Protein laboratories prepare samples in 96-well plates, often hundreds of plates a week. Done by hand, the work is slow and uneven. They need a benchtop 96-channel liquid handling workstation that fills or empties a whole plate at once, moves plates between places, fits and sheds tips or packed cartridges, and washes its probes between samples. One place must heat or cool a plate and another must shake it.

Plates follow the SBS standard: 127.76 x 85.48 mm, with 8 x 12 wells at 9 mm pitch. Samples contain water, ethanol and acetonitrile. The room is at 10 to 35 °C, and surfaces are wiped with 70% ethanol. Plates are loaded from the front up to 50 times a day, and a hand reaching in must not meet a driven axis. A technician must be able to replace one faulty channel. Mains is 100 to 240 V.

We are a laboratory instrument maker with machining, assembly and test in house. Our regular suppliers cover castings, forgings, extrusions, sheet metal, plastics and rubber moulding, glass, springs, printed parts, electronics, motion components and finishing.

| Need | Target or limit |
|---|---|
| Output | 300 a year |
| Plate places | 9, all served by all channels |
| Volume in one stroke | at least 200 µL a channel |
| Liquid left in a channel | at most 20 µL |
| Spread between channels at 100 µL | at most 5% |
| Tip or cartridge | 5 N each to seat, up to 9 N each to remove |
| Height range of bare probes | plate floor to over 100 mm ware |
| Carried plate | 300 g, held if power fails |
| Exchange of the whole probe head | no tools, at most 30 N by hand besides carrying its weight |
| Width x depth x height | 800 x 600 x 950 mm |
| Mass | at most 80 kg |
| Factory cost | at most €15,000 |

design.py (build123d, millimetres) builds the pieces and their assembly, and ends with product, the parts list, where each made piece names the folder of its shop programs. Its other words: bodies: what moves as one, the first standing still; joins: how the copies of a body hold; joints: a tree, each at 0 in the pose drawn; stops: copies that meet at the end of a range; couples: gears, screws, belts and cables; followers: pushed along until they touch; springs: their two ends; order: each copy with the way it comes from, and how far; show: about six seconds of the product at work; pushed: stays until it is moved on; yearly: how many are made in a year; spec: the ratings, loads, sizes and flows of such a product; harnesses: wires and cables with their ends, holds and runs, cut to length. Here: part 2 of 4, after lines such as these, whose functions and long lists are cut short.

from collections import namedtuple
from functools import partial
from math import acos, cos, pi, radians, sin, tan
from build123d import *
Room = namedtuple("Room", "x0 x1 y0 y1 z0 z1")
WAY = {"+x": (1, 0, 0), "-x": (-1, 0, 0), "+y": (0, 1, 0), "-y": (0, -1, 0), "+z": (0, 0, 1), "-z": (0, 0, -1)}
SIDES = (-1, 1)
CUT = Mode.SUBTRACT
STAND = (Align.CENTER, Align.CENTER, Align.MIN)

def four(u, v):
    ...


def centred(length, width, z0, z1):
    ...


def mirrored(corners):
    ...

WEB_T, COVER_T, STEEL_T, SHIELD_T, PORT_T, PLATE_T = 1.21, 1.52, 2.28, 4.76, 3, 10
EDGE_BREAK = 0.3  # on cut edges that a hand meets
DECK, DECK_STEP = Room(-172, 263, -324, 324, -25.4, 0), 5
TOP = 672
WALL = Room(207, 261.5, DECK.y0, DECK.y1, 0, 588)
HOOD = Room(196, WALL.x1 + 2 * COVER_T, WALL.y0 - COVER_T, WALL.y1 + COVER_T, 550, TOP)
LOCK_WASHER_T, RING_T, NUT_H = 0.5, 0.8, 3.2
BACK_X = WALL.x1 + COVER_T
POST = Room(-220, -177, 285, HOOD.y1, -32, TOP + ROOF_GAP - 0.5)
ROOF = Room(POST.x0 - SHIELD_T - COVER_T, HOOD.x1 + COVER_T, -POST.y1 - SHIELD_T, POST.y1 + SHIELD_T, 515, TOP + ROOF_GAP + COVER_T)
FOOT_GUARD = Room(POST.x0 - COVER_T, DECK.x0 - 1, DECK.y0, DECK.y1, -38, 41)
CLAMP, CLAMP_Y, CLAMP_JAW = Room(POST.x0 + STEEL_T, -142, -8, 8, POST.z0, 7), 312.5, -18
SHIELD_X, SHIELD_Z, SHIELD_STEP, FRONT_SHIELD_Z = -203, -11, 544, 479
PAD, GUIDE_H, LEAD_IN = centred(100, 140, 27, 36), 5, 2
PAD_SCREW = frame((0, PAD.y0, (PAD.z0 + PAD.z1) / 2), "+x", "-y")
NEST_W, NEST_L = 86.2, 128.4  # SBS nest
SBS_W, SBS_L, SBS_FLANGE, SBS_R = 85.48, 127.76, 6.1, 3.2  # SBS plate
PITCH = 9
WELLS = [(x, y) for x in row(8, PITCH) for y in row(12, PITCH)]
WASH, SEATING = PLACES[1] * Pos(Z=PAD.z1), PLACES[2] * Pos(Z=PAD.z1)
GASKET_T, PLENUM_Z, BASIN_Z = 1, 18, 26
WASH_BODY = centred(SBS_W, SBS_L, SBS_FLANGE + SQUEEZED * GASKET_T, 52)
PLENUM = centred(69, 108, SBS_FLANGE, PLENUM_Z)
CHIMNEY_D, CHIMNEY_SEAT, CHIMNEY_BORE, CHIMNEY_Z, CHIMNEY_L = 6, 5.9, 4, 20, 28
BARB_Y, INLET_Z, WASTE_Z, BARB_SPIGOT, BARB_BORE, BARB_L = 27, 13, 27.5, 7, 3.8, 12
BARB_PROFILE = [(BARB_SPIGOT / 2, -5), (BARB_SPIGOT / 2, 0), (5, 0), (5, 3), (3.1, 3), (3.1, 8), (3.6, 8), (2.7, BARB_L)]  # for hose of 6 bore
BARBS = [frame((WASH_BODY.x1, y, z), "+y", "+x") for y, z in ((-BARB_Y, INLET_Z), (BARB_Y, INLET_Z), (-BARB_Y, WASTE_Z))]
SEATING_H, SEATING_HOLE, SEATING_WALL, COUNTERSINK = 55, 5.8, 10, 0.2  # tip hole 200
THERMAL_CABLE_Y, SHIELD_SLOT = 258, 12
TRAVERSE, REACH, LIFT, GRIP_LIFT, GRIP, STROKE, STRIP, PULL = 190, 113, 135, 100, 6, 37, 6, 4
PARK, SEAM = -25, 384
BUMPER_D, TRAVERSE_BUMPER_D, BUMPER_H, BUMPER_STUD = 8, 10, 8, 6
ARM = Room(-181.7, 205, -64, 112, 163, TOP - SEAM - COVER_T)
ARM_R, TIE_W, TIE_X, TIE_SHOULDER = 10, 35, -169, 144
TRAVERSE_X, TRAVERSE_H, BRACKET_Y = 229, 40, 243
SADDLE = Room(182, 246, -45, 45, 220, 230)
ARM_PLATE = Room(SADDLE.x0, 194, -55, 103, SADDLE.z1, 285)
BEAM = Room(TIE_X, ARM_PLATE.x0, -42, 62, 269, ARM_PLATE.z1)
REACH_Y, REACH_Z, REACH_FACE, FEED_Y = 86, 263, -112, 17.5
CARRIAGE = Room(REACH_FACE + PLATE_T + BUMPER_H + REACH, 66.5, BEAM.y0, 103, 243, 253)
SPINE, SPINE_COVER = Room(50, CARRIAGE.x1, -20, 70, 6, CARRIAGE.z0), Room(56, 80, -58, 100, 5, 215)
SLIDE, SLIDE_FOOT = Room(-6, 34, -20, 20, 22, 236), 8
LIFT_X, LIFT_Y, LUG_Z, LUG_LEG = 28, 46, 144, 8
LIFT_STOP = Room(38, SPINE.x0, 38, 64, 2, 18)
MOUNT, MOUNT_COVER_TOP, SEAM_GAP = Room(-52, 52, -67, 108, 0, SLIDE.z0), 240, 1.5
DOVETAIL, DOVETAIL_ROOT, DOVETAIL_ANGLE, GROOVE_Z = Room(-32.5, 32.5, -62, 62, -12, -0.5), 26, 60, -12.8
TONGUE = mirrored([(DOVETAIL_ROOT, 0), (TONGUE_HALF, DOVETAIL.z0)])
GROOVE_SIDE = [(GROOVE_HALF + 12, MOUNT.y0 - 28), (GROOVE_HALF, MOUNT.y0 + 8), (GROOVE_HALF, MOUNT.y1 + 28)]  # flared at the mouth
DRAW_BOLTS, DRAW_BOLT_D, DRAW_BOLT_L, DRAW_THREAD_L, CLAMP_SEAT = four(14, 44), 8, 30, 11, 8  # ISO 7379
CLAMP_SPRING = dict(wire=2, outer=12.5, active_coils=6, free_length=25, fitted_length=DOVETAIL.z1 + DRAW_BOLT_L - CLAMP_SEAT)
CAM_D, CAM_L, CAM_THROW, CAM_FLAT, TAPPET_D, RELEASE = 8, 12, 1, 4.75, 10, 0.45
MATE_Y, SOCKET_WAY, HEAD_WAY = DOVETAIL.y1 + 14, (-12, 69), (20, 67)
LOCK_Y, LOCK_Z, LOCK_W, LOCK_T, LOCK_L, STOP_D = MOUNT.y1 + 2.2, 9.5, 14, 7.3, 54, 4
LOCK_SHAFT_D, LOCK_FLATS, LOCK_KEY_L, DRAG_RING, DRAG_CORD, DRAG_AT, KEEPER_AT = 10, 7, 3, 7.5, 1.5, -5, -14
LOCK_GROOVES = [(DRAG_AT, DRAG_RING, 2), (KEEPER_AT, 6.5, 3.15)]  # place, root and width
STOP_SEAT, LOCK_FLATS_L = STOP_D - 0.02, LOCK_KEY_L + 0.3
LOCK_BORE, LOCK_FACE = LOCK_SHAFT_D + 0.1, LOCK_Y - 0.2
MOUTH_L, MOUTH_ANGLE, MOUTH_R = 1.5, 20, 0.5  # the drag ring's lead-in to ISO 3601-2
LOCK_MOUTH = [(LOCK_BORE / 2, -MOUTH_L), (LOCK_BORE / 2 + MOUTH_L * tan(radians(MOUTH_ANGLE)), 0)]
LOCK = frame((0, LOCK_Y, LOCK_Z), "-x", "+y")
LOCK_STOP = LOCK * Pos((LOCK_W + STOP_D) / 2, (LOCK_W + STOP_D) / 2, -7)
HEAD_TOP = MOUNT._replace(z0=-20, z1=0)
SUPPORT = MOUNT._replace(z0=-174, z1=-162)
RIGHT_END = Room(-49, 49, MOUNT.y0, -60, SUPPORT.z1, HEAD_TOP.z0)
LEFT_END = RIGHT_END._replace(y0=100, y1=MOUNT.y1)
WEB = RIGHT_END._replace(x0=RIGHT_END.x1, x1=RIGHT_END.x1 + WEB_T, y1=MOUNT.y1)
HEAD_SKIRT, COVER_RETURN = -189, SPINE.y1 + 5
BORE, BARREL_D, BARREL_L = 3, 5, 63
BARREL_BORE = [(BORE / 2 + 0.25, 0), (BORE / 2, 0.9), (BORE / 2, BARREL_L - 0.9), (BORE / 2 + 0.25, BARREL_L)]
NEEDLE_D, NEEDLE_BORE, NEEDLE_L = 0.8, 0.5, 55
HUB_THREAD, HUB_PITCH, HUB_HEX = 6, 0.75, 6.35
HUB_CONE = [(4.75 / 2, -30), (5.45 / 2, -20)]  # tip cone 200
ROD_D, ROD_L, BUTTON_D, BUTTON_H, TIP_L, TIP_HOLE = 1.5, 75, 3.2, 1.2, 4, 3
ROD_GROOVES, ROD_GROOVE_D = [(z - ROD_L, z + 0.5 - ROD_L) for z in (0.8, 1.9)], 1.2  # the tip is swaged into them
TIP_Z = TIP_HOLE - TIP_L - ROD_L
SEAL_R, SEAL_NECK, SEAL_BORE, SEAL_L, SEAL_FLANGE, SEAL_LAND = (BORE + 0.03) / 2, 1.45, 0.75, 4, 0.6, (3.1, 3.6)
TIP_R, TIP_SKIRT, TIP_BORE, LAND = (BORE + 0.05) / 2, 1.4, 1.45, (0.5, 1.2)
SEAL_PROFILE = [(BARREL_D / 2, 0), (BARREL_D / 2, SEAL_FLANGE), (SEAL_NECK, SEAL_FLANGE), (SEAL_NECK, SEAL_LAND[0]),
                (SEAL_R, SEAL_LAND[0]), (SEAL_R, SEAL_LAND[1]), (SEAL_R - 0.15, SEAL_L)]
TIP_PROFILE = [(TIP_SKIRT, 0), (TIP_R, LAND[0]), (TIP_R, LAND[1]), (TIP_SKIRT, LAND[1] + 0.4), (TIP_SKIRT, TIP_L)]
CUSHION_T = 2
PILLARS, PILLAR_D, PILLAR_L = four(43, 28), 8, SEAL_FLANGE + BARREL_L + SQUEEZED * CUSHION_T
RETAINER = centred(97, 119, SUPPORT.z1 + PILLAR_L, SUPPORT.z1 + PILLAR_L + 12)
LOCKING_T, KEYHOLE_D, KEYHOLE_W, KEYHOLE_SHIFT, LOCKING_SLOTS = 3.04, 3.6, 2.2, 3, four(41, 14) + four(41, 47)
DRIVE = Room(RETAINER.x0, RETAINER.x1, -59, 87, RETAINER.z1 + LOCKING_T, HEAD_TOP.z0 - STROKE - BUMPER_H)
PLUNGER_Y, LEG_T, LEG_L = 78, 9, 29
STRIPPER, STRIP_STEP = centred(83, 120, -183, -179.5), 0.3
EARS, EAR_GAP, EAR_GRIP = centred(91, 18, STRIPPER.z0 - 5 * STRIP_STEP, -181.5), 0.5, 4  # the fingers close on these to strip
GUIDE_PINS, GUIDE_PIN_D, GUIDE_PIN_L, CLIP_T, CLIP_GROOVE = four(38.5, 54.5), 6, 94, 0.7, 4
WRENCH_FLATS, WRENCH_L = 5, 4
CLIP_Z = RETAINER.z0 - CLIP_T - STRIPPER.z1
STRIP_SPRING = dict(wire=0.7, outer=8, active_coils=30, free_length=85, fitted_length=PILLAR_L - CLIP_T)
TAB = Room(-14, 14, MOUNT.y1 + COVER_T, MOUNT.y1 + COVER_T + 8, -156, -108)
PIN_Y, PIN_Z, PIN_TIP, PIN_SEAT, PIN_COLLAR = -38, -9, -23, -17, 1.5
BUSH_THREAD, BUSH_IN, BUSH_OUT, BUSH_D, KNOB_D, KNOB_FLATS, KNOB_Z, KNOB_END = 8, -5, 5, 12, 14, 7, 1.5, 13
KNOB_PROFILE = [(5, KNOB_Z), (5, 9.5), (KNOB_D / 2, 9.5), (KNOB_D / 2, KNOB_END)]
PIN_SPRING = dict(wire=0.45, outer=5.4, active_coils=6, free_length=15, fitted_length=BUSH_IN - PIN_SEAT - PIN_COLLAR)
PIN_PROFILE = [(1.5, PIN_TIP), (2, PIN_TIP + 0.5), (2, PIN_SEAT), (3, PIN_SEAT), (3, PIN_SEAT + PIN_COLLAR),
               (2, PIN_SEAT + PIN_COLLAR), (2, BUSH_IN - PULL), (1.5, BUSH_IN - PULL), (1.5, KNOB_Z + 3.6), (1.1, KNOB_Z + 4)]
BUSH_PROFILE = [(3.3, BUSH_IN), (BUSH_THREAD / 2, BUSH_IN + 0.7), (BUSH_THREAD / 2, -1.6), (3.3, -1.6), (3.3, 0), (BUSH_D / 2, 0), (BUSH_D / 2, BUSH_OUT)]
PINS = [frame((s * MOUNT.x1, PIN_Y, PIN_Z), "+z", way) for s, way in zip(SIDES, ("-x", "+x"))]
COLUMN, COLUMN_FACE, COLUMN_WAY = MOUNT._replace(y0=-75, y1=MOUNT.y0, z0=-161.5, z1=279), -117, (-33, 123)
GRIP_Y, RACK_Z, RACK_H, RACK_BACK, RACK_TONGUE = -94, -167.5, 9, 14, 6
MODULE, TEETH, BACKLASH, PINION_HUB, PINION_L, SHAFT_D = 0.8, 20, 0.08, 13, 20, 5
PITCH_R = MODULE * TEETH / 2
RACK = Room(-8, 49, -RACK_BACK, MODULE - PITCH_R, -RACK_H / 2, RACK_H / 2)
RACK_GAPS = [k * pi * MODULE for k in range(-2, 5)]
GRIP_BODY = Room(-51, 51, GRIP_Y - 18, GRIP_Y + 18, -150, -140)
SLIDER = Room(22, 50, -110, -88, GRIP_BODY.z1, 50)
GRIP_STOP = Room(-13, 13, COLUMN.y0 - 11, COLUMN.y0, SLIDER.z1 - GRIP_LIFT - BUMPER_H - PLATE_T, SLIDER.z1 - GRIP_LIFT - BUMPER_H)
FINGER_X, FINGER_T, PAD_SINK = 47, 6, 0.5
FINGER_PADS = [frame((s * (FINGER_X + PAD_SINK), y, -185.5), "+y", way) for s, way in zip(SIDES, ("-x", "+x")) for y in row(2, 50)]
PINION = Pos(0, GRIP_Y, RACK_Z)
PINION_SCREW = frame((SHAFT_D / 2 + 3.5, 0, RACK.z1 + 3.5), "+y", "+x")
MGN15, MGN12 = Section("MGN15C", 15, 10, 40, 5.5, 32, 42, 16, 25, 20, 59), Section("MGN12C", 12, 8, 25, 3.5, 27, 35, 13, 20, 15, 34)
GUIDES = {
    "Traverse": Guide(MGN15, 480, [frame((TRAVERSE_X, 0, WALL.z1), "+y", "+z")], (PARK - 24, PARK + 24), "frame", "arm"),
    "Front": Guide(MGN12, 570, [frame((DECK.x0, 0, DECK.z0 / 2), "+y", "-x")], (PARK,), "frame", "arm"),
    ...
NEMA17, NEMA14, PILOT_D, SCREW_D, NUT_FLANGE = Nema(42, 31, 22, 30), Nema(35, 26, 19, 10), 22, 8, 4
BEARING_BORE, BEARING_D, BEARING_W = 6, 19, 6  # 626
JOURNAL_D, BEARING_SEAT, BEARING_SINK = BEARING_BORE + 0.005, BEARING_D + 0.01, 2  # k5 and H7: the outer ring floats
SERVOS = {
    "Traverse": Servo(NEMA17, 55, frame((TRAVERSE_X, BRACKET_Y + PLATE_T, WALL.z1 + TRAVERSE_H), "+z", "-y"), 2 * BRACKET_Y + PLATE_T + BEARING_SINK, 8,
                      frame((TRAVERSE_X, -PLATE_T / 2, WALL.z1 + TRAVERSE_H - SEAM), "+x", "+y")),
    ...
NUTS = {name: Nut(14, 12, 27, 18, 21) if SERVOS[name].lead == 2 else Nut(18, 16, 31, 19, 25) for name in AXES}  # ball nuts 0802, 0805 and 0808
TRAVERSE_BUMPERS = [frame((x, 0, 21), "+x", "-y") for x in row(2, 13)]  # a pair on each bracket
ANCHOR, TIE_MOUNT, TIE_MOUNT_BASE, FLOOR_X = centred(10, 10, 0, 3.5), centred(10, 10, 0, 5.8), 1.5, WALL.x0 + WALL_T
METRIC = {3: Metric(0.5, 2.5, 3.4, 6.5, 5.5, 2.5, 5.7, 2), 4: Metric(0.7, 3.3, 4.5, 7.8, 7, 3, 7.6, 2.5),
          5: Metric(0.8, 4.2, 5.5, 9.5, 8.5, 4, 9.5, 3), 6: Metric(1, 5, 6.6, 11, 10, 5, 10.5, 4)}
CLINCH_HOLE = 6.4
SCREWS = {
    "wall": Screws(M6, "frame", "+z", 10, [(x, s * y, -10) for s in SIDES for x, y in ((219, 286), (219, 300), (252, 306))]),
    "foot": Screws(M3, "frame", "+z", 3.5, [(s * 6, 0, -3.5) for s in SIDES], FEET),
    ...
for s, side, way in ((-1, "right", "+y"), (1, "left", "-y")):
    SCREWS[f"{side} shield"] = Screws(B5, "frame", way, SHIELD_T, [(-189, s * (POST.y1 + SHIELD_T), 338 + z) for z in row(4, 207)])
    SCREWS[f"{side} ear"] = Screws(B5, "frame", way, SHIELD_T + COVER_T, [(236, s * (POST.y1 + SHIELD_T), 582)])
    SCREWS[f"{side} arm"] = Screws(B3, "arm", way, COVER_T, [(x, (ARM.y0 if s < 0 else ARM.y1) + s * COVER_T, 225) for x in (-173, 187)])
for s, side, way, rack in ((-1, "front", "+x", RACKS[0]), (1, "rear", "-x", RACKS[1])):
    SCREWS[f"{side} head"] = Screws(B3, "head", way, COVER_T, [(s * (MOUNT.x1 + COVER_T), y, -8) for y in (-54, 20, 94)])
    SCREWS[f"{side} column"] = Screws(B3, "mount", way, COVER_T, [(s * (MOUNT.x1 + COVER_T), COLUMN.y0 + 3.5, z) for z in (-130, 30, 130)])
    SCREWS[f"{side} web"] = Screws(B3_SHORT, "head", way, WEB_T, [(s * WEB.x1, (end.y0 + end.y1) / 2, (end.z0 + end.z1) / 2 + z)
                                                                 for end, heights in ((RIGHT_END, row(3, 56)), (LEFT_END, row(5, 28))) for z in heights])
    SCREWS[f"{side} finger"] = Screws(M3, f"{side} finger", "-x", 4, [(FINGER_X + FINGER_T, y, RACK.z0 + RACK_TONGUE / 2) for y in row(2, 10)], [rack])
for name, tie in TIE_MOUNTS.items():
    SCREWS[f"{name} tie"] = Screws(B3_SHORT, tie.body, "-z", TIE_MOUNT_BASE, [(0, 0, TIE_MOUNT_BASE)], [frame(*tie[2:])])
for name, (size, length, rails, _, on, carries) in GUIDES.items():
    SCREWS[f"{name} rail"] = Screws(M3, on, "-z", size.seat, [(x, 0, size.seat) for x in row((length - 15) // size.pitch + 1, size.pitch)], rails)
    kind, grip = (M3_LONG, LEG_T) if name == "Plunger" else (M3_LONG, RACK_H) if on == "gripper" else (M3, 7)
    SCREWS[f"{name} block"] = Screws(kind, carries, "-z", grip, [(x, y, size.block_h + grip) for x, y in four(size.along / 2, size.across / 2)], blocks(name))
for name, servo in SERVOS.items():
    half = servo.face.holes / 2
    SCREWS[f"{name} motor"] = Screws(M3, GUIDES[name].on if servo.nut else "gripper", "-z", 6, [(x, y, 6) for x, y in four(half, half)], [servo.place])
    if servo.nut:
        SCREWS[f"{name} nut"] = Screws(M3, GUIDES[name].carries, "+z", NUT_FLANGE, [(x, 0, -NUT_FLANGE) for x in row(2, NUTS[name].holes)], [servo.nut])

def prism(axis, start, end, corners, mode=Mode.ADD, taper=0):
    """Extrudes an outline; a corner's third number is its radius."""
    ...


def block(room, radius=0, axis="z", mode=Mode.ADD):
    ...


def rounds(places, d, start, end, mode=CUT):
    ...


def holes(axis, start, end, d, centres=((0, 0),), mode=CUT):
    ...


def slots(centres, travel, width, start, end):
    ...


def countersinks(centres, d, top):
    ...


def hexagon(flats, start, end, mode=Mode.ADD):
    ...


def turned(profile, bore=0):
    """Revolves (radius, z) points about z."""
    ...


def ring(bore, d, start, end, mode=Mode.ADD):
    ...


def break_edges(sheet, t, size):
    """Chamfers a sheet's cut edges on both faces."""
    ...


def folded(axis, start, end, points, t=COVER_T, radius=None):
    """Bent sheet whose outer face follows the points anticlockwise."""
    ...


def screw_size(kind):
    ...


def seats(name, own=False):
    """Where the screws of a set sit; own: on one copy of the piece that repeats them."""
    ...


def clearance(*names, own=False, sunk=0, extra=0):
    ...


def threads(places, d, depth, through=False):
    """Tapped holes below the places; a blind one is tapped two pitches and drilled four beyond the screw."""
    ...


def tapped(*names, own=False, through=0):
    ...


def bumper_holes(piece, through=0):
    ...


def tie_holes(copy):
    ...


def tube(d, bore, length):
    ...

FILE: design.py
def make_foot_guard(edge=EDGE_BREAK):
    """Encloses the path of the tie bar's foot from the front and from below."""
    g = FOOT_GUARD
    with BuildPart() as guard:
        folded("y", g.y0, g.y1, [(g.x0, g.z1), (g.x0, g.z0), (g.x1, g.z0), (g.x1, DECK.z0 - 2)])
        break_edges(guard, COVER_T, edge)
        for s in SIDES:  # room for the post clamps
            block(Room(g.x1 - 5, g.x1 + 1, s * (CLAMP_Y - 9.5), s * (g.y1 + 1), g.z0 - 1, 0), mode=CUT)
        clearance("post")
        rounds(seats("curtain"), 10, 0, COVER_T)  # the heads of the curtain's screws pass through
    return guard.part


def make_roof(edge=EDGE_BREAK):
    r = ROOF
    with BuildPart() as roof:
        folded("y", r.y0, r.y1, [(r.x1, WALL.z1 - 14), (r.x1, r.z1), (r.x0, r.z1), (r.x0, r.z0)])
        block(Room(r.x0 - 1, r.x0 + 9, -POST.y0, POST.y0, r.z0 - 20, 640), 7, "x", CUT)  # leaves the front shield clear to look through
        break_edges(roof, COVER_T, edge)
        clearance("front shield", "hood", extra=0.4)
    return roof.part


def make_front_shield():
    with BuildPart() as shield:
        block(Room(POST.x0 - SHIELD_T, POST.x0, DECK.y0, DECK.y1, FRONT_SHIELD_Z, TOP), 5, "x")
        clearance("front shield", extra=1.5)
    return shield.part


def make_rear_shield():
    outer = BACK_X + SHIELD_T
    with BuildPart() as shield:
        prism("x", BACK_X, outer, mirrored([(284, 0.5, 3), (284, 306, 7), (245, 306, 20), (200, 286, 40)]))
        for y, top in [(WASH.position.Y + s * BARB_Y, 56) for s in SIDES] + [(THERMAL_CABLE_Y, SHIELD_SLOT)]:  # for the hoses and the thermal station's cable
            block(Room(BACK_X, outer, y - SHIELD_SLOT / 2, y + SHIELD_SLOT / 2, -SHIELD_SLOT, top), 5, "x", CUT)
        clearance("rear shield", extra=1.5)
    return shield.part


# Deck ware

def make_plate_pad():
    top = PAD.z1 + GUIDE_H
    with BuildPart() as pad:
        block(centred(90, 130, 0, PAD.z0), 6)
        block(PAD, 4)
        block(centred(76, 96, 0, PAD.z0), 10, mode=CUT)
        for a, b in four(1, 1):  # guides of the SBS nest, with lead-ins
            for axis, span, inner, outer in (("y", (45, 57), NEST_W / 2, PAD.x1), ("x", (34, 41), NEST_L / 2, PAD.y1)):
                section = [(inner, PAD.z1), (outer, PAD.z1), (outer, top), (inner + LEAD_IN, top), (inner, top - LEAD_IN)]
                prism(axis, *sorted(b * s for s in span), [(a * u, z) for u, z in section])
        with BuildSketch(Plane.XY.offset(PAD.z1)):  # teaching crosshair under well A1
            with Locations(WELLS[-1]):
                SlotOverall(10, 1.3)
                SlotOverall(10, 1.3, rotation=90)
        extrude(amount=-0.3, mode=CUT)
        tapped("place", own=True)
        threads([PAD_SCREW], 3, 4)
    return pad.part


def make_wash_foot():
    with BuildPart() as foot:
        block(centred(SBS_W, SBS_L, 0, SBS_FLANGE), SBS_R)
        block(centred(2 * PLENUM.x1 - 0.4, 2 * PLENUM.y1 - 0.4, SBS_FLANGE, INLET_Z - BARB_BORE / 2), 5)  # fills the plenum up to its ports
        clearance("wash", own=True, sunk=4)
    return foot.part


def make_wash_gasket():
    with BuildPart() as gasket:
        block(centred(SBS_W - 1, SBS_L - 1, SBS_FLANGE, SBS_FLANGE + GASKET_T), SBS_R)
        block(PLENUM, 5, mode=CUT)
        holes("z", SBS_FLANGE, SBS_FLANGE + GASKET_T, METRIC[3].clear, [point[:2] for point in SCREWS["wash"].points])
    return gasket.part


def make_wash_basin():
    with BuildPart() as basin:
        block(WASH_BODY, SBS_R)
        block(PLENUM, 5, mode=CUT)
        block(centred(72, 110, BASIN_Z, WASH_BODY.z1), 5, mode=CUT)
        block(WASH_BODY._replace(x0=0, y0=-6, y1=6, z0=CHIMNEY_Z + CHIMNEY_L - 2), mode=CUT)  # overflow below the chimneys' tops
        holes("z", CHIMNEY_Z, BASIN_Z, CHIMNEY_SEAT, WELLS)  # the chimneys are pressed down to a shoulder
        holes("z", PLENUM_Z, CHIMNEY_Z, CHIMNEY_BORE + 0.2, WELLS)
        countersinks(WELLS, CHIMNEY_SEAT, BASIN_Z)
        rounds(BARBS[:2], BARB_SPIGOT, PLENUM.x1 - WASH_BODY.x1, 0)
        rounds(BARBS[2:], BARB_SPIGOT, -7.5, 0)  # the waste port's bore reaches below the basin's floor
        tapped("wash", own=True)
    return basin.part


def make_chimney():
    return tube(CHIMNEY_D, CHIMNEY_BORE, CHIMNEY_L)


def make_hose_barb():
    with BuildPart() as barb:
        turned(BARB_PROFILE, BARB_BORE)
    return barb.part


def make_seating_station():
    hollow = centred(72, SBS_L - 2 * SEATING_WALL, 0, 30)
    with BuildPart() as station:
        block(centred(SBS_W, SBS_L, 0, 36), SBS_R)
        block(centred(74, 110, 36, SEATING_H), 2)
        block(hollow, 6.5, mode=CUT)
        block(centred(52, SBS_L, 8, 28), 8, "y", CUT)
        holes("z", hollow.z1, SEATING_H, SEATING_HOLE, WELLS)  # tips and cartridges hang by their collars
        countersinks(WELLS, SEATING_HOLE, SEATING_H)
    return station.part


# Arm

def traverse_bracket():
    with BuildPart() as bracket:
        block(Room(-NEMA17.foot, NEMA17.foot, 0, PLATE_T, 0, TRAVERSE_H + NEMA17.foot))
        block(Room(-NEMA17.foot, NEMA17.foot, PLATE_T, 28, 0, 8))
        clearance("bracket", own=True)
        threads(TRAVERSE_BUMPERS, 4, PLATE_T, through=True)
    return bracket.part


def make_motor_bracket():
    with BuildPart() as bracket:
        add(traverse_bracket())
        holes("y", 0, PLATE_T, PILOT_D + 0.2, [(0, TRAVERSE_H)])
        pattern = [(x, TRAVERSE_H + z) for x, z in four(NEMA17.holes / 2, NEMA17.holes / 2)]  # NEMA 17
        holes("y", 0, PLATE_T, METRIC[3].clear, pattern)
        holes("y", 0, 4, METRIC[3].counterbore, pattern)
    return bracket.part


def make_tail_bracket():
    with BuildPart() as bracket:
        add(traverse_bracket())
        holes("y", 0, PLATE_T, BEARING_SEAT, [(0, TRAVERSE_H)])
    return bracket.part


def nut_seat(name, depth=PLATE_T, through=PLATE_T):
    rounds([SERVOS[name].nut], NUTS[name].d + 0.5, 0, depth)
    tapped(f"{name} nut", through=through)


def make_saddle():
    with BuildPart() as saddle:
        prism("z", SADDLE.z0, SADDLE.z1, [(SADDLE.x0, ARM.y0), (200, ARM.y0), (200, SADDLE.y0, 7), (SADDLE.x1, SADDLE.y0),
                                          (SADDLE.x1, SADDLE.y1), (200, SADDLE.y1, 7), (200, ARM.y1), (SADDLE.x0, ARM.y1)])
        block(Room(2 * TRAVERSE_X - SADDLE.x1, SADDLE.x1, -PLATE_T / 2, PLATE_T / 2, SADDLE.z1, SADDLE.z1 + 26))
        block(SADDLE._replace(y0=FEED_Y + 2, y1=FEED_Y + 10, z0=SADDLE.z1 - 6), mode=CUT)  # cable groove
        nut_seat("Traverse")
        clearance("Traverse block", "arm plate", sunk=6)
        tie_holes("Saddle-1")
        tapped("right arm", "left arm")
    return saddle.part


def make_arm_plate():
    with BuildPart() as plate:
        block(ARM_PLATE, 2, "x")
        block(ARM_PLATE._replace(y0=FEED_Y - 5, y1=FEED_Y + 12, z0=SADDLE.z0, z1=BEAM.z0), 5, "x", CUT)  # cable way
        holes("x", ARM_PLATE.x0, ARM_PLATE.x1, BEARING_SEAT, [(REACH_Y, REACH_Z)])
        bumper_holes("Arm plate")
        clearance("beam rear", sunk=6)
        tapped("arm plate")
    return plate.part


def make_beam():
    with BuildPart() as beam:
        block(BEAM)
        block(BEAM._replace(x0=BEAM.x0 - 20, x1=REACH_FACE - 6, y0=36, y1=BEAM.y1 + 20), 10, mode=CUT)  # room for the servo's plugs
        tapped("Reach rail", "reach bracket", "beam rear", "beam front")
        tie_holes("Beam-1")
    return beam.part


def make_tie_bar():
    half, foot = TIE_W / 2, 3 - SEAM
    with BuildPart() as bar:
        prism("x", ARM.x0, TIE_X, [(ARM.y0, ARM.z1 - 0.3, ARM_R), (ARM.y0, TIE_SHOULDER, 12), (-half, TIE_SHOULDER, 34), (-half, foot, 2),
                                   (half, foot, 2), (half, TIE_SHOULDER, 50), (ARM.y1, TIE_SHOULDER, 15), (ARM.y1, ARM.z1 - 0.3, ARM_R)])
        clearance("beam front", sunk=7)
        tapped("tie foot", through=TIE_X - ARM.x0)
        tapped("right arm", "left arm")
    return bar.part


def make_tie_foot():
    face = DECK.x0 - MGN12.block_h
    with BuildPart() as foot:
        block(Room(face - 7, face, -TIE_W / 2, TIE_W / 2, -28 - SEAM, 22 - SEAM))
        block(Room(face, ARM.x0, -TIE_W / 2, TIE_W / 2, 4 - SEAM, 22 - SEAM))
        clearance("Front block")
        clearance("tie foot", sunk=8)
    return foot.part


def make_fascia():
    right, left, low = ARM.y0 + 2, ARM.y1 - 2, TIE_SHOULDER + 5
    with BuildPart() as fascia:
        prism("x", ARM.x0 - COVER_T, ARM.x0, [(right, ARM.z1 - 2, 9), (right, low, 12), (-13, low, 44), (0, 84, 3),
                                              (13, low, 55), (left, low, 12), (left, ARM.z1 - 2, 9)])
    return fascia.part


def make_arm_cover(edge=EDGE_BREAK):
    right, left, top = ARM.y0 - COVER_T, ARM.y1 + COVER_T, ARM.z1 + COVER_T
    with BuildPart() as cover:
        folded("x", ARM.x0 + 2, ARM.x1, [(left, ARM.z0), (left, top), (right, top), (right, ARM.z0)], radius=ARM_R)
        block(Room(HOOD.x0 - 2, HOOD.x1, right, left, SADDLE.z1, top + 10), 1, "y", CUT)
        break_edges(cover, COVER_T, edge)
        clearance("right arm", "left arm", extra=0.4)
    return cover.part


def make_reach_bracket():
    half = NEMA17.foot
    with BuildPart() as bracket:
        prism("x", REACH_FACE, REACH_FACE + PLATE_T, [(27, BEAM.z0), (27, REACH_Z - half + 1, 4), (REACH_Y + half, REACH_Z - half + 1, 2),
                                                      (REACH_Y + half, REACH_Z + half - 1, 4), (REACH_Y - half + 2, REACH_Z + half - 1, 2), (REACH_Y - half + 2, BEAM.z0, 3.5)])
        rounds([SERVOS["Reach"].place], PILOT_D + 0.2, 0, PLATE_T)  # NEMA 17
        clearance("Reach motor", "reach bracket", sunk=25)
        bumper_holes("Reach bracket", through=PLATE_T)
    return bracket.part


def make_carriage():
    x = SERVOS["Reach"].nut.position.X
    with BuildPart() as carriage:
        block(CARRIAGE, 2)
        block(CARRIAGE._replace(x0=ARM_PLATE.x0 - BUMPER_H - REACH, x1=ARM_PLATE.x0, y0=SPINE.y1 + 2, y1=ARM.y1), 7, mode=CUT)  # meets the rear bumper
        block(Room(x, x + PLATE_T, 2 * REACH_Y - CARRIAGE.y1, CARRIAGE.y1, CARRIAGE.z1, REACH_Z + 13))
        nut_seat("Reach")
        clearance("Reach block", "spine", sunk=6)
        tie_holes("Carriage-1")
    return carriage.part


# Head mount

def make_spine():
    with BuildPart() as spine:
        block(SPINE)
        block(SPINE._replace(x1=SPINE_COVER.x1 - COVER_T, z1=SPINE_COVER.z1))
        tapped("Lift rail", "spine", "spine cover")
        clearance("Lift shelf", "lift stop", sunk=25)
        tie_holes("Spine-1")
    return spine.part


def make_lift_stop():
    with BuildPart() as stop:
        block(LIFT_STOP)
        block(LIFT_STOP._replace(x1=LIFT_X + 14, z0=LUG_Z - LIFT), mode=CUT)  # the lift lug lands on this ledge
        tapped("lift stop", through=8)
    return stop.part


def make_spine_cover():
    c = SPINE_COVER
    with BuildPart() as cover:
        folded("z", c.z0, c.z1, [(c.x0, c.y0), (c.x1, c.y0), (c.x1, c.y1), (c.x0, c.y1)], radius=6)
        clearance("spine cover")
    return cover.part


def shelf(name, leg=0):
    face = SERVOS[name].face
    with BuildPart() as piece:
        block(centred(2 * face.foot, face.holes + 11, 0, PLATE_T), 2)
        if leg:
            block(Room(-face.foot, 7 - face.foot, -11.5, 11.5, 0, leg))
        holes("z", 0, PLATE_T, PILOT_D + 0.2)  # NEMA pilot
        clearance(f"{name} motor", own=True, sunk=4)
        tapped(f"{name} shelf", own=True)
    return piece.part


def make_servo_shelf():
    return shelf("Lift", leg=30)


def make_gripper_shelf():
    return shelf("Gripper")


def make_slide_plate():
    foot = SLIDE.z0 + SLIDE_FOOT
    with BuildPart() as plate:
        prism("x", SLIDE.x0, SLIDE.x1, mirrored([(36.5, SLIDE.z0), (36.5, foot), (SLIDE.y1, foot, 6.5), (SLIDE.y1, SLIDE.z1)]))
        block(SLIDE._replace(x1=SLIDE.x1 - 14, z0=195), mode=CUT)
        clearance("slide")
        clearance("Lift block", "lug", sunk=35)
        tie_holes("Slide plate-1")
    return plate.part


def make_lift_lug():
    root, leg = SLIDE.y1, SLIDE.y1 + LUG_LEG
    with BuildPart() as lug:
        prism("z", LUG_Z, LUG_Z + PLATE_T, [(SLIDE.x0, root), (SLIDE.x1, root), (SLIDE.x1, leg + 2, 7), (LIFT_X + 13, LIFT_Y - 8, 4),
                                            (LIFT_X + 13, LIFT_Y + 18, 4), (LIFT_X - 13, LIFT_Y + 18, 4), (SLIDE.x0, leg)])
        block(Room(SLIDE.x0, SLIDE.x1 - 6, root, leg, LUG_Z - 21, LUG_Z))
        nut_seat("Lift")
        tapped("lug")
    return lug.part


def make_mount_plate():
    with BuildPart() as plate:
        prism("z", MOUNT.z0, MOUNT.z1, mirrored([(13, LOCK_FACE), (17, MOUNT.y1, 7), (MOUNT.x1, MOUNT.y1, 2), (MOUNT.x1, MOUNT.y0)]))
        block(MOUNT._replace(x0=SLIDE.x1 + 3, x1=SPINE.x1, y0=SPINE.y0 - 4, y1=SPINE.y1 + 4), 7, mode=CUT)
        holes("z", MOUNT.z0, MOUNT.z1, SCREW_D + 2.5, [(LIFT_X, LIFT_Y), SOCKET_WAY])
        holes("z", MOUNT.z0, MOUNT.z1, CAM_L + 4)  # room for cam and tappet
        holes("z", MOUNT.z0, CLAMP_SEAT, DRAW_BOLT_D + 0.1, DRAW_BOLTS)
        holes("z", CLAMP_SEAT, MOUNT.z1, CLAMP_SPRING["outer"] + 0.5, DRAW_BOLTS)
        with BuildSketch(Plane((0, LOCK_FACE, LOCK_Z), x_dir=WAY["+x"])) as bore:
            Polygon((0, -LOCK_FACE), (LOCK_BORE / 2, -LOCK_FACE), *LOCK_MOUTH, (LOCK_BORE, 0), (0, 1), align=None)
            fillet([bore.vertices().sort_by_distance((*corner, 0))[0] for corner in LOCK_MOUTH], MOUTH_R)
        revolve(axis=Axis(LOCK), mode=CUT)
        rounds(seats("lock keeper"), METRIC[3].counterbore, 0, 1)
        tapped("lock keeper", through=8)
        tapped("slide", "column", "mount front", "mount left")
        rounds([LOCK_STOP], STOP_SEAT, 0, 8)
        rounds([LOCK_STOP], STOP_D - 0.2, -2, 0)
    return plate.part


def make_dovetail():
    d = DOVETAIL
    with BuildPart() as dovetail:
        prism("z", d.z0, d.z1, mirrored([(d.x1, d.y0), (d.x1, d.y1 - 10), (d.x1 - 4, d.y1)]))  # ramps lift the retainer pins
        prism("y", d.y0, d.y1, TONGUE, Mode.INTERSECT)
        for s in SIDES:
            block(Room(s * (MOUNT.x1 + PIN_TIP - 2), s * MOUNT.x1, PIN_Y - 2.05, PIN_Y + 2.05, d.z0, d.z1), 2, mode=CUT)
        holes("z", d.z1, LOCK_Z - CAM_FLAT + RELEASE, TAPPET_D, mode=Mode.ADD)
        threads([Pos(x, y, d.z1) for x, y in DRAW_BOLTS], 6, d.z1 - d.z0, through=True)
        tapped("socket")
    return dovetail.part


def make_clamp_spring():
    return spring(CLAMP_SPRING)


def make_lock_shaft():
    start, journal, r = -LOCK_Y - CAM_L / 2, -LOCK_Y + CAM_L / 2, LOCK_SHAFT_D / 2
    with BuildPart() as shaft:
        holes("z", journal, LOCK_KEY_L, LOCK_SHAFT_D, mode=Mode.ADD)
        holes("z", start, journal, CAM_D, [(-CAM_THROW, 0)], Mode.ADD)
        block(Room(-r, -CAM_FLAT, -r, r, start, journal), mode=CUT)  # past its high point the cam clicks onto this flat and stays open
        for s in SIDES:
            block(Room(s * LOCK_FLATS / 2, s * r, -r, r, LOCK_KEY_L - LOCK_FLATS_L, LOCK_KEY_L), mode=CUT)
        for z, root, width in LOCK_GROOVES:
            ring(root, LOCK_SHAFT_D, z - width / 2, z + width / 2, CUT)
        tapped("lock", own=True)
    return shaft.part


def make_mount_cover():
    x, y = MOUNT.x1 + COVER_T, MOUNT.y1 + COVER_T
    with BuildPart() as cover:
        folded("z", SEAM_GAP, MOUNT_COVER_TOP, [(x, COVER_RETURN), (x, y), (-x, y), (-x, ARM.y0 + 1.5)])
        block(Room(-20, 20, MOUNT.y1, y, -10, MOUNT.z1 + 1), 2, "y", CUT)
        clearance("mount front", "mount left", extra=0.4)
    return cover.part


def make_head_lock():
    with BuildPart() as lock:
        block(Room(-LOCK_W / 2, LOCK_W / 2, -LOCK_L, 14, 0, LOCK_T), 4)
        block(centred(LOCK_FLATS + 0.05, LOCK_SHAFT_D + 2, 0, LOCK_KEY_L), 1.6, mode=CUT)  # takes the shaft's flats
        clearance("lock", own=True)
    return lock.part


# Gripper

def make_column_plate():
    with BuildPart() as plate:
        block(COLUMN)
        block(COLUMN._replace(x0=-36, x1=36, z0=165, z1=260), 10, "y", CUT)
        holes("y", COLUMN.y0, COLUMN.y1, 18, [COLUMN_WAY])
        clearance("column", "Gripper shelf", "gripper stop", sunk=5)
        tapped("Gripper rail", through=8)
        tapped("front column", "rear column")
        tie_holes("Column plate-1")
    return plate.part


def make_gripper_stop():
    with BuildPart() as stop:
        block(GRIP_STOP)
        tapped("gripper stop", through=GRIP_STOP.y1 - GRIP_STOP.y0)
        bumper_holes("Gripper stop", through=PLATE_T)
    return stop.part


def make_gripper_cover(edge=EDGE_BREAK):
    x, top, bend = COLUMN.x1 + COVER_T, COLUMN.z1 + 2, 2 * COVER_T
    with BuildPart() as cover:
        folded("x", bend - x, x - bend, [(COLUMN.y1 - 0.5, top), (COLUMN_FACE, top), (COLUMN_FACE, COLUMN.z0)])
        folded("z", COLUMN.z0, top - bend, [(-x, COLUMN.y1 - 0.5), (-x, COLUMN_FACE), (x, COLUMN_FACE), (x, COLUMN.y1 - 0.5)])
        break_edges(cover, COVER_T, edge)
        clearance("front column", "rear column")
    return cover.part


def make_gripper_slider():
    with BuildPart() as slider:
        block(SLIDER)
        clearance("Gripper block", sunk=15)
        tapped("slider top", "slider foot")
    return slider.part


def make_gripper_yoke():
    lip, back = COLUMN.y0 - 1, GRIP_Y + 10
    with BuildPart() as yoke:
        prism("z", SLIDER.z1, SLIDER.z1 + PLATE_T, [(-20, SLIDER.y0, 2), (SLIDER.x1, SLIDER.y0, 2), (SLIDER.x1, back, 2), (SLIDER.x0, back, 7), (14, lip, 2), (-20, lip, 2)])
        nut_seat("Gripper")
        clearance("slider top", sunk=6)
        tie_holes("Gripper yoke-1")
    return yoke.part


def make_gripper_body():
    with BuildPart() as body:
        block(GRIP_BODY, 2)
        for s, outer in zip(SIDES, GRIP_BODY[2:4]):
            block(Room(-8, 8, GRIP_Y + s * (RACK_BACK + 0.3), outer, RACK_Z + RACK.z0, GRIP_BODY.z0))
        rounds([SERVOS["Finger"].place], PILOT_D + 0.2, 0, PLATE_T)  # NEMA 14
        clearance("Finger motor", "slider foot", sunk=6)
        tapped("Front finger rail", "Rear finger rail", through=PLATE_T)
        tapped("rack stop", through=4)
    return body.part


def make_pinion_guard():
    right, left, top, bottom = GRIP_BODY.y0 - COVER_T, GRIP_BODY.y1 + COVER_T, RACK_Z + RACK.z1, -182
    with BuildPart() as guard:
        folded("x", -22, 22, [(right, top), (right, bottom), (left, bottom), (left, top)])
        clearance("rack stop")
    return guard.part


def make_pinion():
    base, root, tip = PITCH_R * cos(radians(20)), PITCH_R - 1.25 * MODULE, PITCH_R + MODULE

    def flank(r, s):
        roll = acos(min(1, base / r))
        angle = (pi * MODULE / 2 - BACKLASH) / (2 * PITCH_R) + tan(radians(20)) - radians(20) - tan(roll) + roll
        return r * cos(angle), s * r * sin(angle)

    with BuildPart() as pinion:
        with BuildSketch(mode=Mode.PRIVATE) as tooth:
            with BuildLine():
                for s in SIDES:
                    ThreePointArc(flank(base, s), flank(PITCH_R, s), flank(tip, s))
                Polyline(flank(base, -1), flank(root - 0.5, -1), flank(root - 0.5, 1), flank(base, 1))
                Line(flank(tip, -1), flank(tip, 1))
            make_face()
        with BuildSketch(Plane.XY.offset(RACK.z0)):
            Circle(root)
            with PolarLocations(0, TEETH):
                add(tooth.sketch)
        extrude(amount=RACK_H)
        holes("z", RACK.z1, RACK.z0 + PINION_L, PINION_HUB, mode=Mode.ADD)
        holes("z", RACK.z0, RACK.z0 + PINION_L, SHAFT_D)
        threads([PINION_SCREW * Pos(Z=1)], 3, 6, through=True)
    return pinion.part


def rack_blank():
    heel = 2 * GRIP - RACK.x0 + 0.5
    with BuildPart() as rack:
        prism("z", RACK.z0, RACK.z1, [(RACK.x0, RACK.y0), (RACK.x1, RACK.y0), (RACK.x1, RACK_BACK), (heel, RACK_BACK, 2), (heel, RACK.y1, 5), (RACK.x0, RACK.y1)])
        block(RACK._replace(x0=FINGER_X - 0.3, y1=RACK_BACK, z0=RACK.z0 + RACK_TONGUE), mode=CUT)
        block(RACK._replace(x1=0, z0=RACK.z1 - 0.5), mode=CUT)  # passes under the other finger's block
        with Locations(PINION.inverse()):
            clearance("Rear finger block")
        with BuildSketch(Plane.XZ.offset(RACK_BACK)):  # the stop screw runs in this slot
            with Locations((GRIP / 2, 0)):
                SlotOverall(GRIP + 3, 3.4)
        extrude(amount=-3, mode=CUT)
        tapped("rear finger", own=True)
    return rack.part


def make_rack():
    slope = tan(radians(20))
    gap = mirrored([(MODULE * (pi / 4 + slope), RACK.y1), (MODULE * (pi / 4 - 1.25 * slope), RACK.y1 - 2.25 * MODULE)])
    with BuildPart() as rack:
        add(rack_blank())
        for x in RACK_GAPS:
            prism("z", RACK.z0, RACK.z1, [(x + u, v) for u, v in gap], CUT)
    return rack.part


def finger(s, screws):
    top, root, tongue = COLUMN.z0 - 2, GRIP_BODY.y0 - 1, RACK_Z + RACK.z0
    with BuildPart() as piece:
        prism("x", *sorted((s * FINGER_X, s * (FINGER_X + FINGER_T))),
              [(root, top, 1), (-75, top, 1), (-70, -176, 4), (32, -176, 15), (43, -190, 1.5), (-34, -190, 7), (-42, -187, 7), (-60, -187, 10), (root, -182, 3)])
        block(Room(s * FINGER_X, s * RACK.x1, root, -60, tongue - 0.01, tongue + RACK_TONGUE + 0.01), mode=CUT)  # keys it to the rack
        block(Room(s * FINGER_X, s * (FINGER_X + 3), EARS.y0 - 3, EARS.y1 + 3, EARS.z0 - 10, EARS.z1 + EAR_GAP), 1.6, "x", CUT)  # takes the stripper's ear
        rounds(FINGER_PADS, 8.2, -PAD_SINK, 0)
        clearance(screws)
    return piece.part


def make_front_finger():
    return finger(-1, "front finger")


def make_rear_finger():
    return finger(1, "rear finger")


# Head

def make_support_plate():
    with BuildPart() as plate:
        block(SUPPORT, 2)
        holes("z", SUPPORT.z0, SUPPORT.z1, HUB_THREAD, WELLS)
        holes("z", SUPPORT.z0, SUPPORT.z1, GUIDE_PIN_D + 0.2, GUIDE_PINS)
        clearance("head foot", "pillar foot", sunk=9)
        tapped("head back")
    return plate.part


def make_right_end_plate():
    with BuildPart() as plate:
        block(RIGHT_END)
        block(RIGHT_END._replace(x0=-34, x1=34, z0=RIGHT_END.z0 + 16, z1=RIGHT_END.z1 - 16), 10, "y", CUT)
        tapped("head top", "head foot", "front web", "rear web")
    return plate.part


def make_left_end_plate():
    with BuildPart() as plate:
        block(LEFT_END)
        tapped("head top", "head foot", "front web", "rear web")
        tapped("Plunger rail", "tab", through=8)
        clearance("Plunger shelf", sunk=7)
    return plate.part


def make_head_web():
    """Two of these close the head's frame into a box, which takes the plunger drive's moment."""
    with BuildPart() as web:
        block(WEB._replace(z0=WEB.z0 + 0.5, z1=WEB.z1 - 0.5), 2, "x")
        clearance("rear web")
    return web.part


def make_head_top_plate():
    with BuildPart() as plate:
        block(HEAD_TOP, 2)
        prism("z", GROOVE_Z, 1, mirrored(GROOVE_SIDE), CUT, taper=90 - DOVETAIL_ANGLE)
        holes("z", HEAD_TOP.z0, GROOVE_Z, 10, [HEAD_WAY])
        holes("z", HEAD_TOP.z0, HEAD_TOP.z1, 5.5, LOCKING_SLOTS)  # a key reaches the locking plate's screws
        rounds(PINS, 4.1, PIN_TIP, 0)
        rounds(PINS, BUSH_THREAD - 1, PIN_SEAT, 0)
        rounds(PINS, BUSH_THREAD, BUSH_IN - 2, 0)  # M8 x 1
        clearance("head top", sunk=17)
        tapped("front head", "rear head")
        tapped("plug", through=8)
    return plate.part


def make_retaining_plate():
    with BuildPart() as plate:
        block(RETAINER, 3)
        for s in SIDES:
            block(RETAINER._replace(x0=-29, x1=29, y0=s * 54, y1=s * 80), 7, mode=CUT)
        holes("z", RETAINER.z0, RETAINER.z1, KEYHOLE_D, WELLS)
        holes("z", RETAINER.z0, RETAINER.z1, GUIDE_PIN_D + 0.2, GUIDE_PINS)
        clearance("pillar top", sunk=6)
    return plate.part


def make_barrel_cushion():
    """Presses each barrel onto its seal, and lets it find its own centre."""
    (x, y), rim, low = WELLS[-1], 3.7, RETAINER.z0 - CUSHION_T
    with BuildPart() as cushion:
        block(centred(2 * (x + rim), 2 * (y + rim), low, RETAINER.z0), rim)
        holes("z", low, RETAINER.z0, KEYHOLE_D, WELLS)
    return cushion.part


def make_pillar():
    with BuildPart() as pillar:
        Cylinder(PILLAR_D / 2, PILLAR_L, align=STAND)
        threads([Pos(Z=PILLAR_L), Rot(X=180)], 3, 6)
    return pillar.part

def make_drive_plate():
    with BuildPart() as plate:
        block(DRIVE)
        for s in SIDES:
            block(Room(s * (DRIVE.x1 - MGN12.block_w), s * DRIVE.x1, DRIVE.y1 - LEG_T, DRIVE.y1, DRIVE.z0 - LEG_L, DRIVE.z0))
        block(centred(70, 106, DRIVE.z0, DRIVE.z0 + BUTTON_H + 0.1), 3.5, mode=CUT)  # the buttons float in this recess
        holes("z", DRIVE.z0, DRIVE.z1, 16, [(HEAD_WAY[0] + 3, HEAD_WAY[1])])
        nut_seat("Plunger", DRIVE.z1 - DRIVE.z0, through=0)
        slots(LOCKING_SLOTS, KEYHOLE_SHIFT, METRIC[3].clear, DRIVE.z0, DRIVE.z1)  # their ends give the locking plate's two positions
        slots(LOCKING_SLOTS, KEYHOLE_SHIFT, METRIC[3].counterbore, DRIVE.z0 + SCREWS["locking"].grip, DRIVE.z1)
        clearance("Plunger block")
        bumper_holes("Drive plate")
    return plate.part


def make_locking_plate():
    low, middle = DRIVE.z0 - LOCKING_T, KEYHOLE_SHIFT / 2
    outline = mirrored([(6, MOUNT.y0 + 1, 2), (6, -55, 2), (45.5, -55, 2), (45.5, 55, 2)])  # a finger shifts it by the tab in the end plate's window
    with BuildPart() as plate:
        prism("z", low, DRIVE.z0, [(x + middle, y, radius) for x, y, radius in outline])
        holes("z", low, DRIVE.z0, KEYHOLE_D, [(x + KEYHOLE_SHIFT, y) for x, y in WELLS])
        slots([(x + middle, y) for x, y in WELLS], KEYHOLE_SHIFT, KEYHOLE_W, low, DRIVE.z0)
        tapped("locking", through=LOCKING_T)
    return plate.part


def make_stripper_plate():
    with BuildPart() as plate:
        block(STRIPPER, 2)
        for k in range(1, 6):  # the steps shed two columns at a time
            block(STRIPPER._replace(y0=(k - 6) * PITCH, y1=(6 - k) * PITCH, z0=STRIPPER.z0 - k * STRIP_STEP))
        block(EARS, 1)
        roots = [edge for edge in plate.edges().filter_by(Axis.Z) if abs(abs(edge.center().X) - STRIPPER.x1) + abs(abs(edge.center().Y) - EARS.y1) < 0.01 and edge.center().Z < EARS.z1]
        fillet(roots, 1.6)
        holes("z", EARS.z0, STRIPPER.z1, 5.8, WELLS)
        clearance("stripper")
    return plate.part


def make_guide_pin():
    r, low, high = GUIDE_PIN_D / 2, CLIP_Z - 0.1, CLIP_Z + CLIP_T
    with BuildPart() as pin:
        turned([(r, 0), (r, low), (CLIP_GROOVE / 2, low), (CLIP_GROOVE / 2, high), (r, high), (r, GUIDE_PIN_L - 0.5), (r - 0.5, GUIDE_PIN_L)])
        for s in SIDES:  # a wrench holds the pin while its screw is undone
            block(Room(s * WRENCH_FLATS / 2, s * r, -r, r, 0, WRENCH_L), mode=CUT)
        threads([Rot(X=180)], 3, 5)
    return pin.part


def spring(sizes):
    return tube(sizes["outer"], sizes["outer"] - 2 * sizes["wire"], sizes["fitted_length"])


def make_stripper_spring():
    return spring(STRIP_SPRING)


def head_wrap(mode):
    """The head's cover, parted at the rear where the brake can't fold so deep a channel."""
    x, y = MOUNT.x1 + COVER_T, MOUNT.y1 + COVER_T
    with BuildPart() as cover:
        folded("z", HEAD_SKIRT, -SEAM_GAP, [(x, MOUNT.y0 + 1), (x, y), (-x, y), (-x, MOUNT.y0 + 1)])
        prism("x", -x, x, [(MOUNT.y0, -169), (42, -169, 50), (66, HEAD_SKIRT), (MOUNT.y0, HEAD_SKIRT)], CUT)
        holes("x", -x, x, BUSH_D + 0.6, [(PIN_Y, PIN_Z)])
        block(Room(-x, x, PIN_Y - BUSH_D / 2 - 0.3, PIN_Y + BUSH_D / 2 + 0.3, PIN_Z, 0), mode=CUT)
        clearance("front head", "rear head", "head back", "tab", extra=0.4)
        block(Room(0, x, MOUNT.y0, COVER_RETURN - 0.6 * (mode != CUT), HEAD_SKIRT, 0), mode=mode)
    return cover.part


def make_head_cover():
    return head_wrap(CUT)


def make_head_back_cover():
    return head_wrap(Mode.INTERSECT)


def make_side_tab():
    with BuildPart() as tab:
        block(TAB, 5, "y")
        clearance("tab", sunk=6)
    return tab.part


def make_retainer_pin():
    with BuildPart() as pin:
        turned(PIN_PROFILE)
    return pin.part


def make_pin_spring():
    return spring(PIN_SPRING)


def make_pin_bush():
    with BuildPart() as bush:
        turned(BUSH_PROFILE, 3.2)
        block(centred(BUSH_D + 2, KNOB_FLATS + 0.3, KNOB_Z - 0.3, BUSH_OUT), mode=CUT)  # turned across this slot, the knob stays out
    return bush.part


def make_pin_knob():
    with BuildPart() as knob:
        turned(KNOB_PROFILE)
        block(centred(KNOB_D + 2, KNOB_FLATS, KNOB_Z, KNOB_END), mode=Mode.INTERSECT)
        threads([Pos(Z=KNOB_Z) * Rot(X=180)], 3, 4)
    return knob.part


# Syringe, measured from the top of the support plate

def make_probe_hub():
    shoulder = SUPPORT.z0 - SUPPORT.z1
    with BuildPart() as hub:
        turned([(1, -43), (2, HUB_CONE[0][1]), *HUB_CONE, (HUB_CONE[1][0], shoulder), (HUB_THREAD / 2, shoulder), (HUB_THREAD / 2, 0)])
        hexagon(HUB_HEX, shoulder - 5, shoulder)
        holes("z", -43, 0, NEEDLE_D)
    return hub.part


def make_needle():
    return tube(NEEDLE_D, NEEDLE_BORE, NEEDLE_L)


def make_static_seal():
    with BuildPart() as seal:
        turned(SEAL_PROFILE, SEAL_BORE)
    return seal.part


def make_barrel():
    with BuildPart() as barrel:
        with BuildSketch(Plane.XZ):
            Polygon(*BARREL_BORE, (BARREL_D / 2, BARREL_L), (BARREL_D / 2, 0), align=None)
        revolve(axis=Axis.Z)
    return barrel.part


def tip_blank():
    with BuildPart() as tip:
        turned(TIP_PROFILE)
        holes("z", TIP_L - TIP_HOLE, TIP_L, TIP_BORE)
    return tip.part


def make_plunger_tip():
    waist = (4 * TIP_SKIRT ** 2 - TIP_BORE ** 2 + ROD_GROOVE_D ** 2) ** 0.5
    with BuildPart() as tip:
        add(tip_blank())
        for low, high in ROD_GROOVES:
            ring(ROD_GROOVE_D, TIP_BORE, low - TIP_Z, high - TIP_Z)
            ring(waist, BORE, low - TIP_Z, high - TIP_Z, CUT)
    return tip.part


def make_plunger_rod():
    r, root = ROD_D / 2, ROD_GROOVE_D / 2
    grooves = [point for low, high in ROD_GROOVES for point in ((r, low), (root, low), (root, high), (r, high))]
    with BuildPart() as rod:
        turned([(r, -ROD_L), *grooves, (r, 0), (BUTTON_D / 2, 0), (BUTTON_D / 2, BUTTON_H)])
    return rod.part


# Bought parts

def make_screw(kind):
    d, length = screw_size(kind)
    size, shank = METRIC[d], [(0.38 * d, -length), (d / 2, 0.12 * d - length), (d / 2, 0)]
    with BuildPart() as screw:
        if kind.startswith("ISO4762"):
            turned(shank + [(size.cap / 2, 0), (size.cap / 2, d)])
            hexagon(size.key, 0.45 * d, d, CUT)
        else:
            turned(shank + [(size.button / 2, 0), (size.button / 2, 0.08 * d), (0.43 * size.button, 0.28 * d), (0.22 * size.button, 0.55 * d)])
            hexagon(size.button_key, 0.22 * d, d, CUT)
    return screw.part


def make_set_screw():
    with BuildPart() as screw:
        turned([(1.15, -4), (1.5, -3.64), (1.5, 0)])
        hexagon(1.5, -1.56, 0, CUT)
    return screw.part


def make_shoulder_screw():
    top = DRAW_BOLT_L + 5.5
    with BuildPart() as screw:
        turned([(3, -DRAW_THREAD_L), (3, 0), (DRAW_BOLT_D / 2, 0), (DRAW_BOLT_D / 2, DRAW_BOLT_L), (6.5, DRAW_BOLT_L), (6.5, top)])
        hexagon(4, top - 3.3, top, CUT)
    return screw.part


def make_drag_ring():
    with BuildPart() as o_ring:
        Torus((DRAG_RING + DRAG_CORD) / 2, DRAG_CORD / 2)
    return o_ring.part


def make_stop_pin():
    with BuildPart() as pin:
        turned([(1.6, 0), (STOP_D / 2, 0.4), (STOP_D / 2, 11.6), (1.6, 12)])
    return pin.part


def make_clinch_nut():
    with BuildPart() as nut:
        turned([(CLINCH_HOLE / 2, -0.9), (CLINCH_HOLE / 2, 0), (4.35, 0), (4.35, 2)], 5)
    return nut.part


def make_nut():
    with BuildPart() as nut:
        turned([(3.5, 0), (4.1, 0.45), (4.1, NUT_H - 0.45), (3.5, NUT_H)], 4)
        hexagon(7, 0, NUT_H, Mode.INTERSECT)
    return nut.part


def make_e_clip():
    with BuildPart() as clip:
        turned([(4.5, 0), (4.5, CLIP_T)], CLIP_GROOVE)
        block(Room(0, 5, -1.7, 1.7, 0, CLIP_T), mode=CUT)
    return clip.part


def rail_section(size, play=0):
    w, h = size.width / 2 + play, size.height
    return mirrored([(w, 0), (w, h - 4), (w - 1, h - 3), (w, h - 2), (w, h + play)])


def make_rail(name):
    size, length = GUIDES[name][:2]
    with BuildPart() as rail:
        prism("x", -length / 2, length / 2, rail_section(size))
        clearance(f"{name} rail", own=True, sunk=5, extra=0.1)
    return rail.part


def make_block(name):
    size = GUIDES[name].size
    with BuildPart() as piece:
        block(centred(size.block_l, size.block_w, size.block_h / 4, size.block_h))
        prism("x", -size.block_l, size.block_l, rail_section(size, 0.02), CUT)
        tapped(f"{name} block", own=True, through=4)
    return piece.part


SOCKET_STEPS = (8, 20)  # the servo's two bus sockets, from its rear end


def make_servo(name):
    face, length = SERVOS[name][:2]
    with BuildPart() as servo:
        block(centred(face.width, face.width, -length, 0))
        chamfer(servo.edges().filter_by(Axis.Z), 3.5)
        holes("z", 0, 2, PILOT_D, mode=Mode.ADD)
        holes("z", -20, 2, (SCREW_D if SERVOS[name].nut else SHAFT_D) + 0.06)
        tapped(f"{name} motor", own=True, through=5)
        for z in SOCKET_STEPS:
            block(Room(face.width / 2 - 6.2, face.width / 2, -3.6, 3.6, z - length - 3.6, z - length + 3.6), mode=CUT)  # Micro-Fit 2x2
    return servo.part


def make_ball_screw(name):
    length = SERVOS[name].screw
    journal = [(JOURNAL_D / 2, length), (JOURNAL_D / 2, length + BEARING_W + 1)] if name in ("Traverse", "Reach") else []
    with BuildPart() as screw:
        turned([(SCREW_D / 2, -20), (SCREW_D / 2, length)] + journal)
    return screw.part


def make_ball_nut(name):
    size = NUTS[name]
    with BuildPart() as nut:
        turned([(size.flange / 2, -NUT_FLANGE), (size.flange / 2, 0), (size.d / 2, 0), (size.d / 2, size.body)], SCREW_D)
        block(centred(2 * size.flange, size.flats, -NUT_FLANGE, size.body), mode=Mode.INTERSECT)
        clearance(f"{name} nut", own=True)
    return nut.part


def make_finger_shaft():
    with BuildPart() as shaft:
        turned([(SHAFT_D / 2, -20), (SHAFT_D / 2, 24)])
        block(Room(-SHAFT_D, 0.5 - SHAFT_D / 2, -SHAFT_D, SHAFT_D, 9, 24), mode=CUT)
    return shaft.part


def make_bumper(d):
    with BuildPart() as bumper:
        turned([(2, -BUMPER_STUD), (2, 0), (d / 2, 0), (d / 2, BUMPER_H)])
    return bumper.part


def make_tie_anchor():
    with BuildPart() as anchor:
        block(ANCHOR, 1)
        block(ANCHOR._replace(x0=-1.6, x1=1.6, z0=1, z1=2.5), mode=CUT)
    return anchor.part


def make_tie_mount():
    with BuildPart() as mount:
        block(TIE_MOUNT, 1)
        block(TIE_MOUNT._replace(x0=-1.6, x1=1.6, z0=3.3, z1=4.8), mode=CUT)
        holes("z", 0, TIE_MOUNT_BASE, 3.2)
        holes("z", TIE_MOUNT_BASE, TIE_MOUNT.z1, 6)
    return mount.part
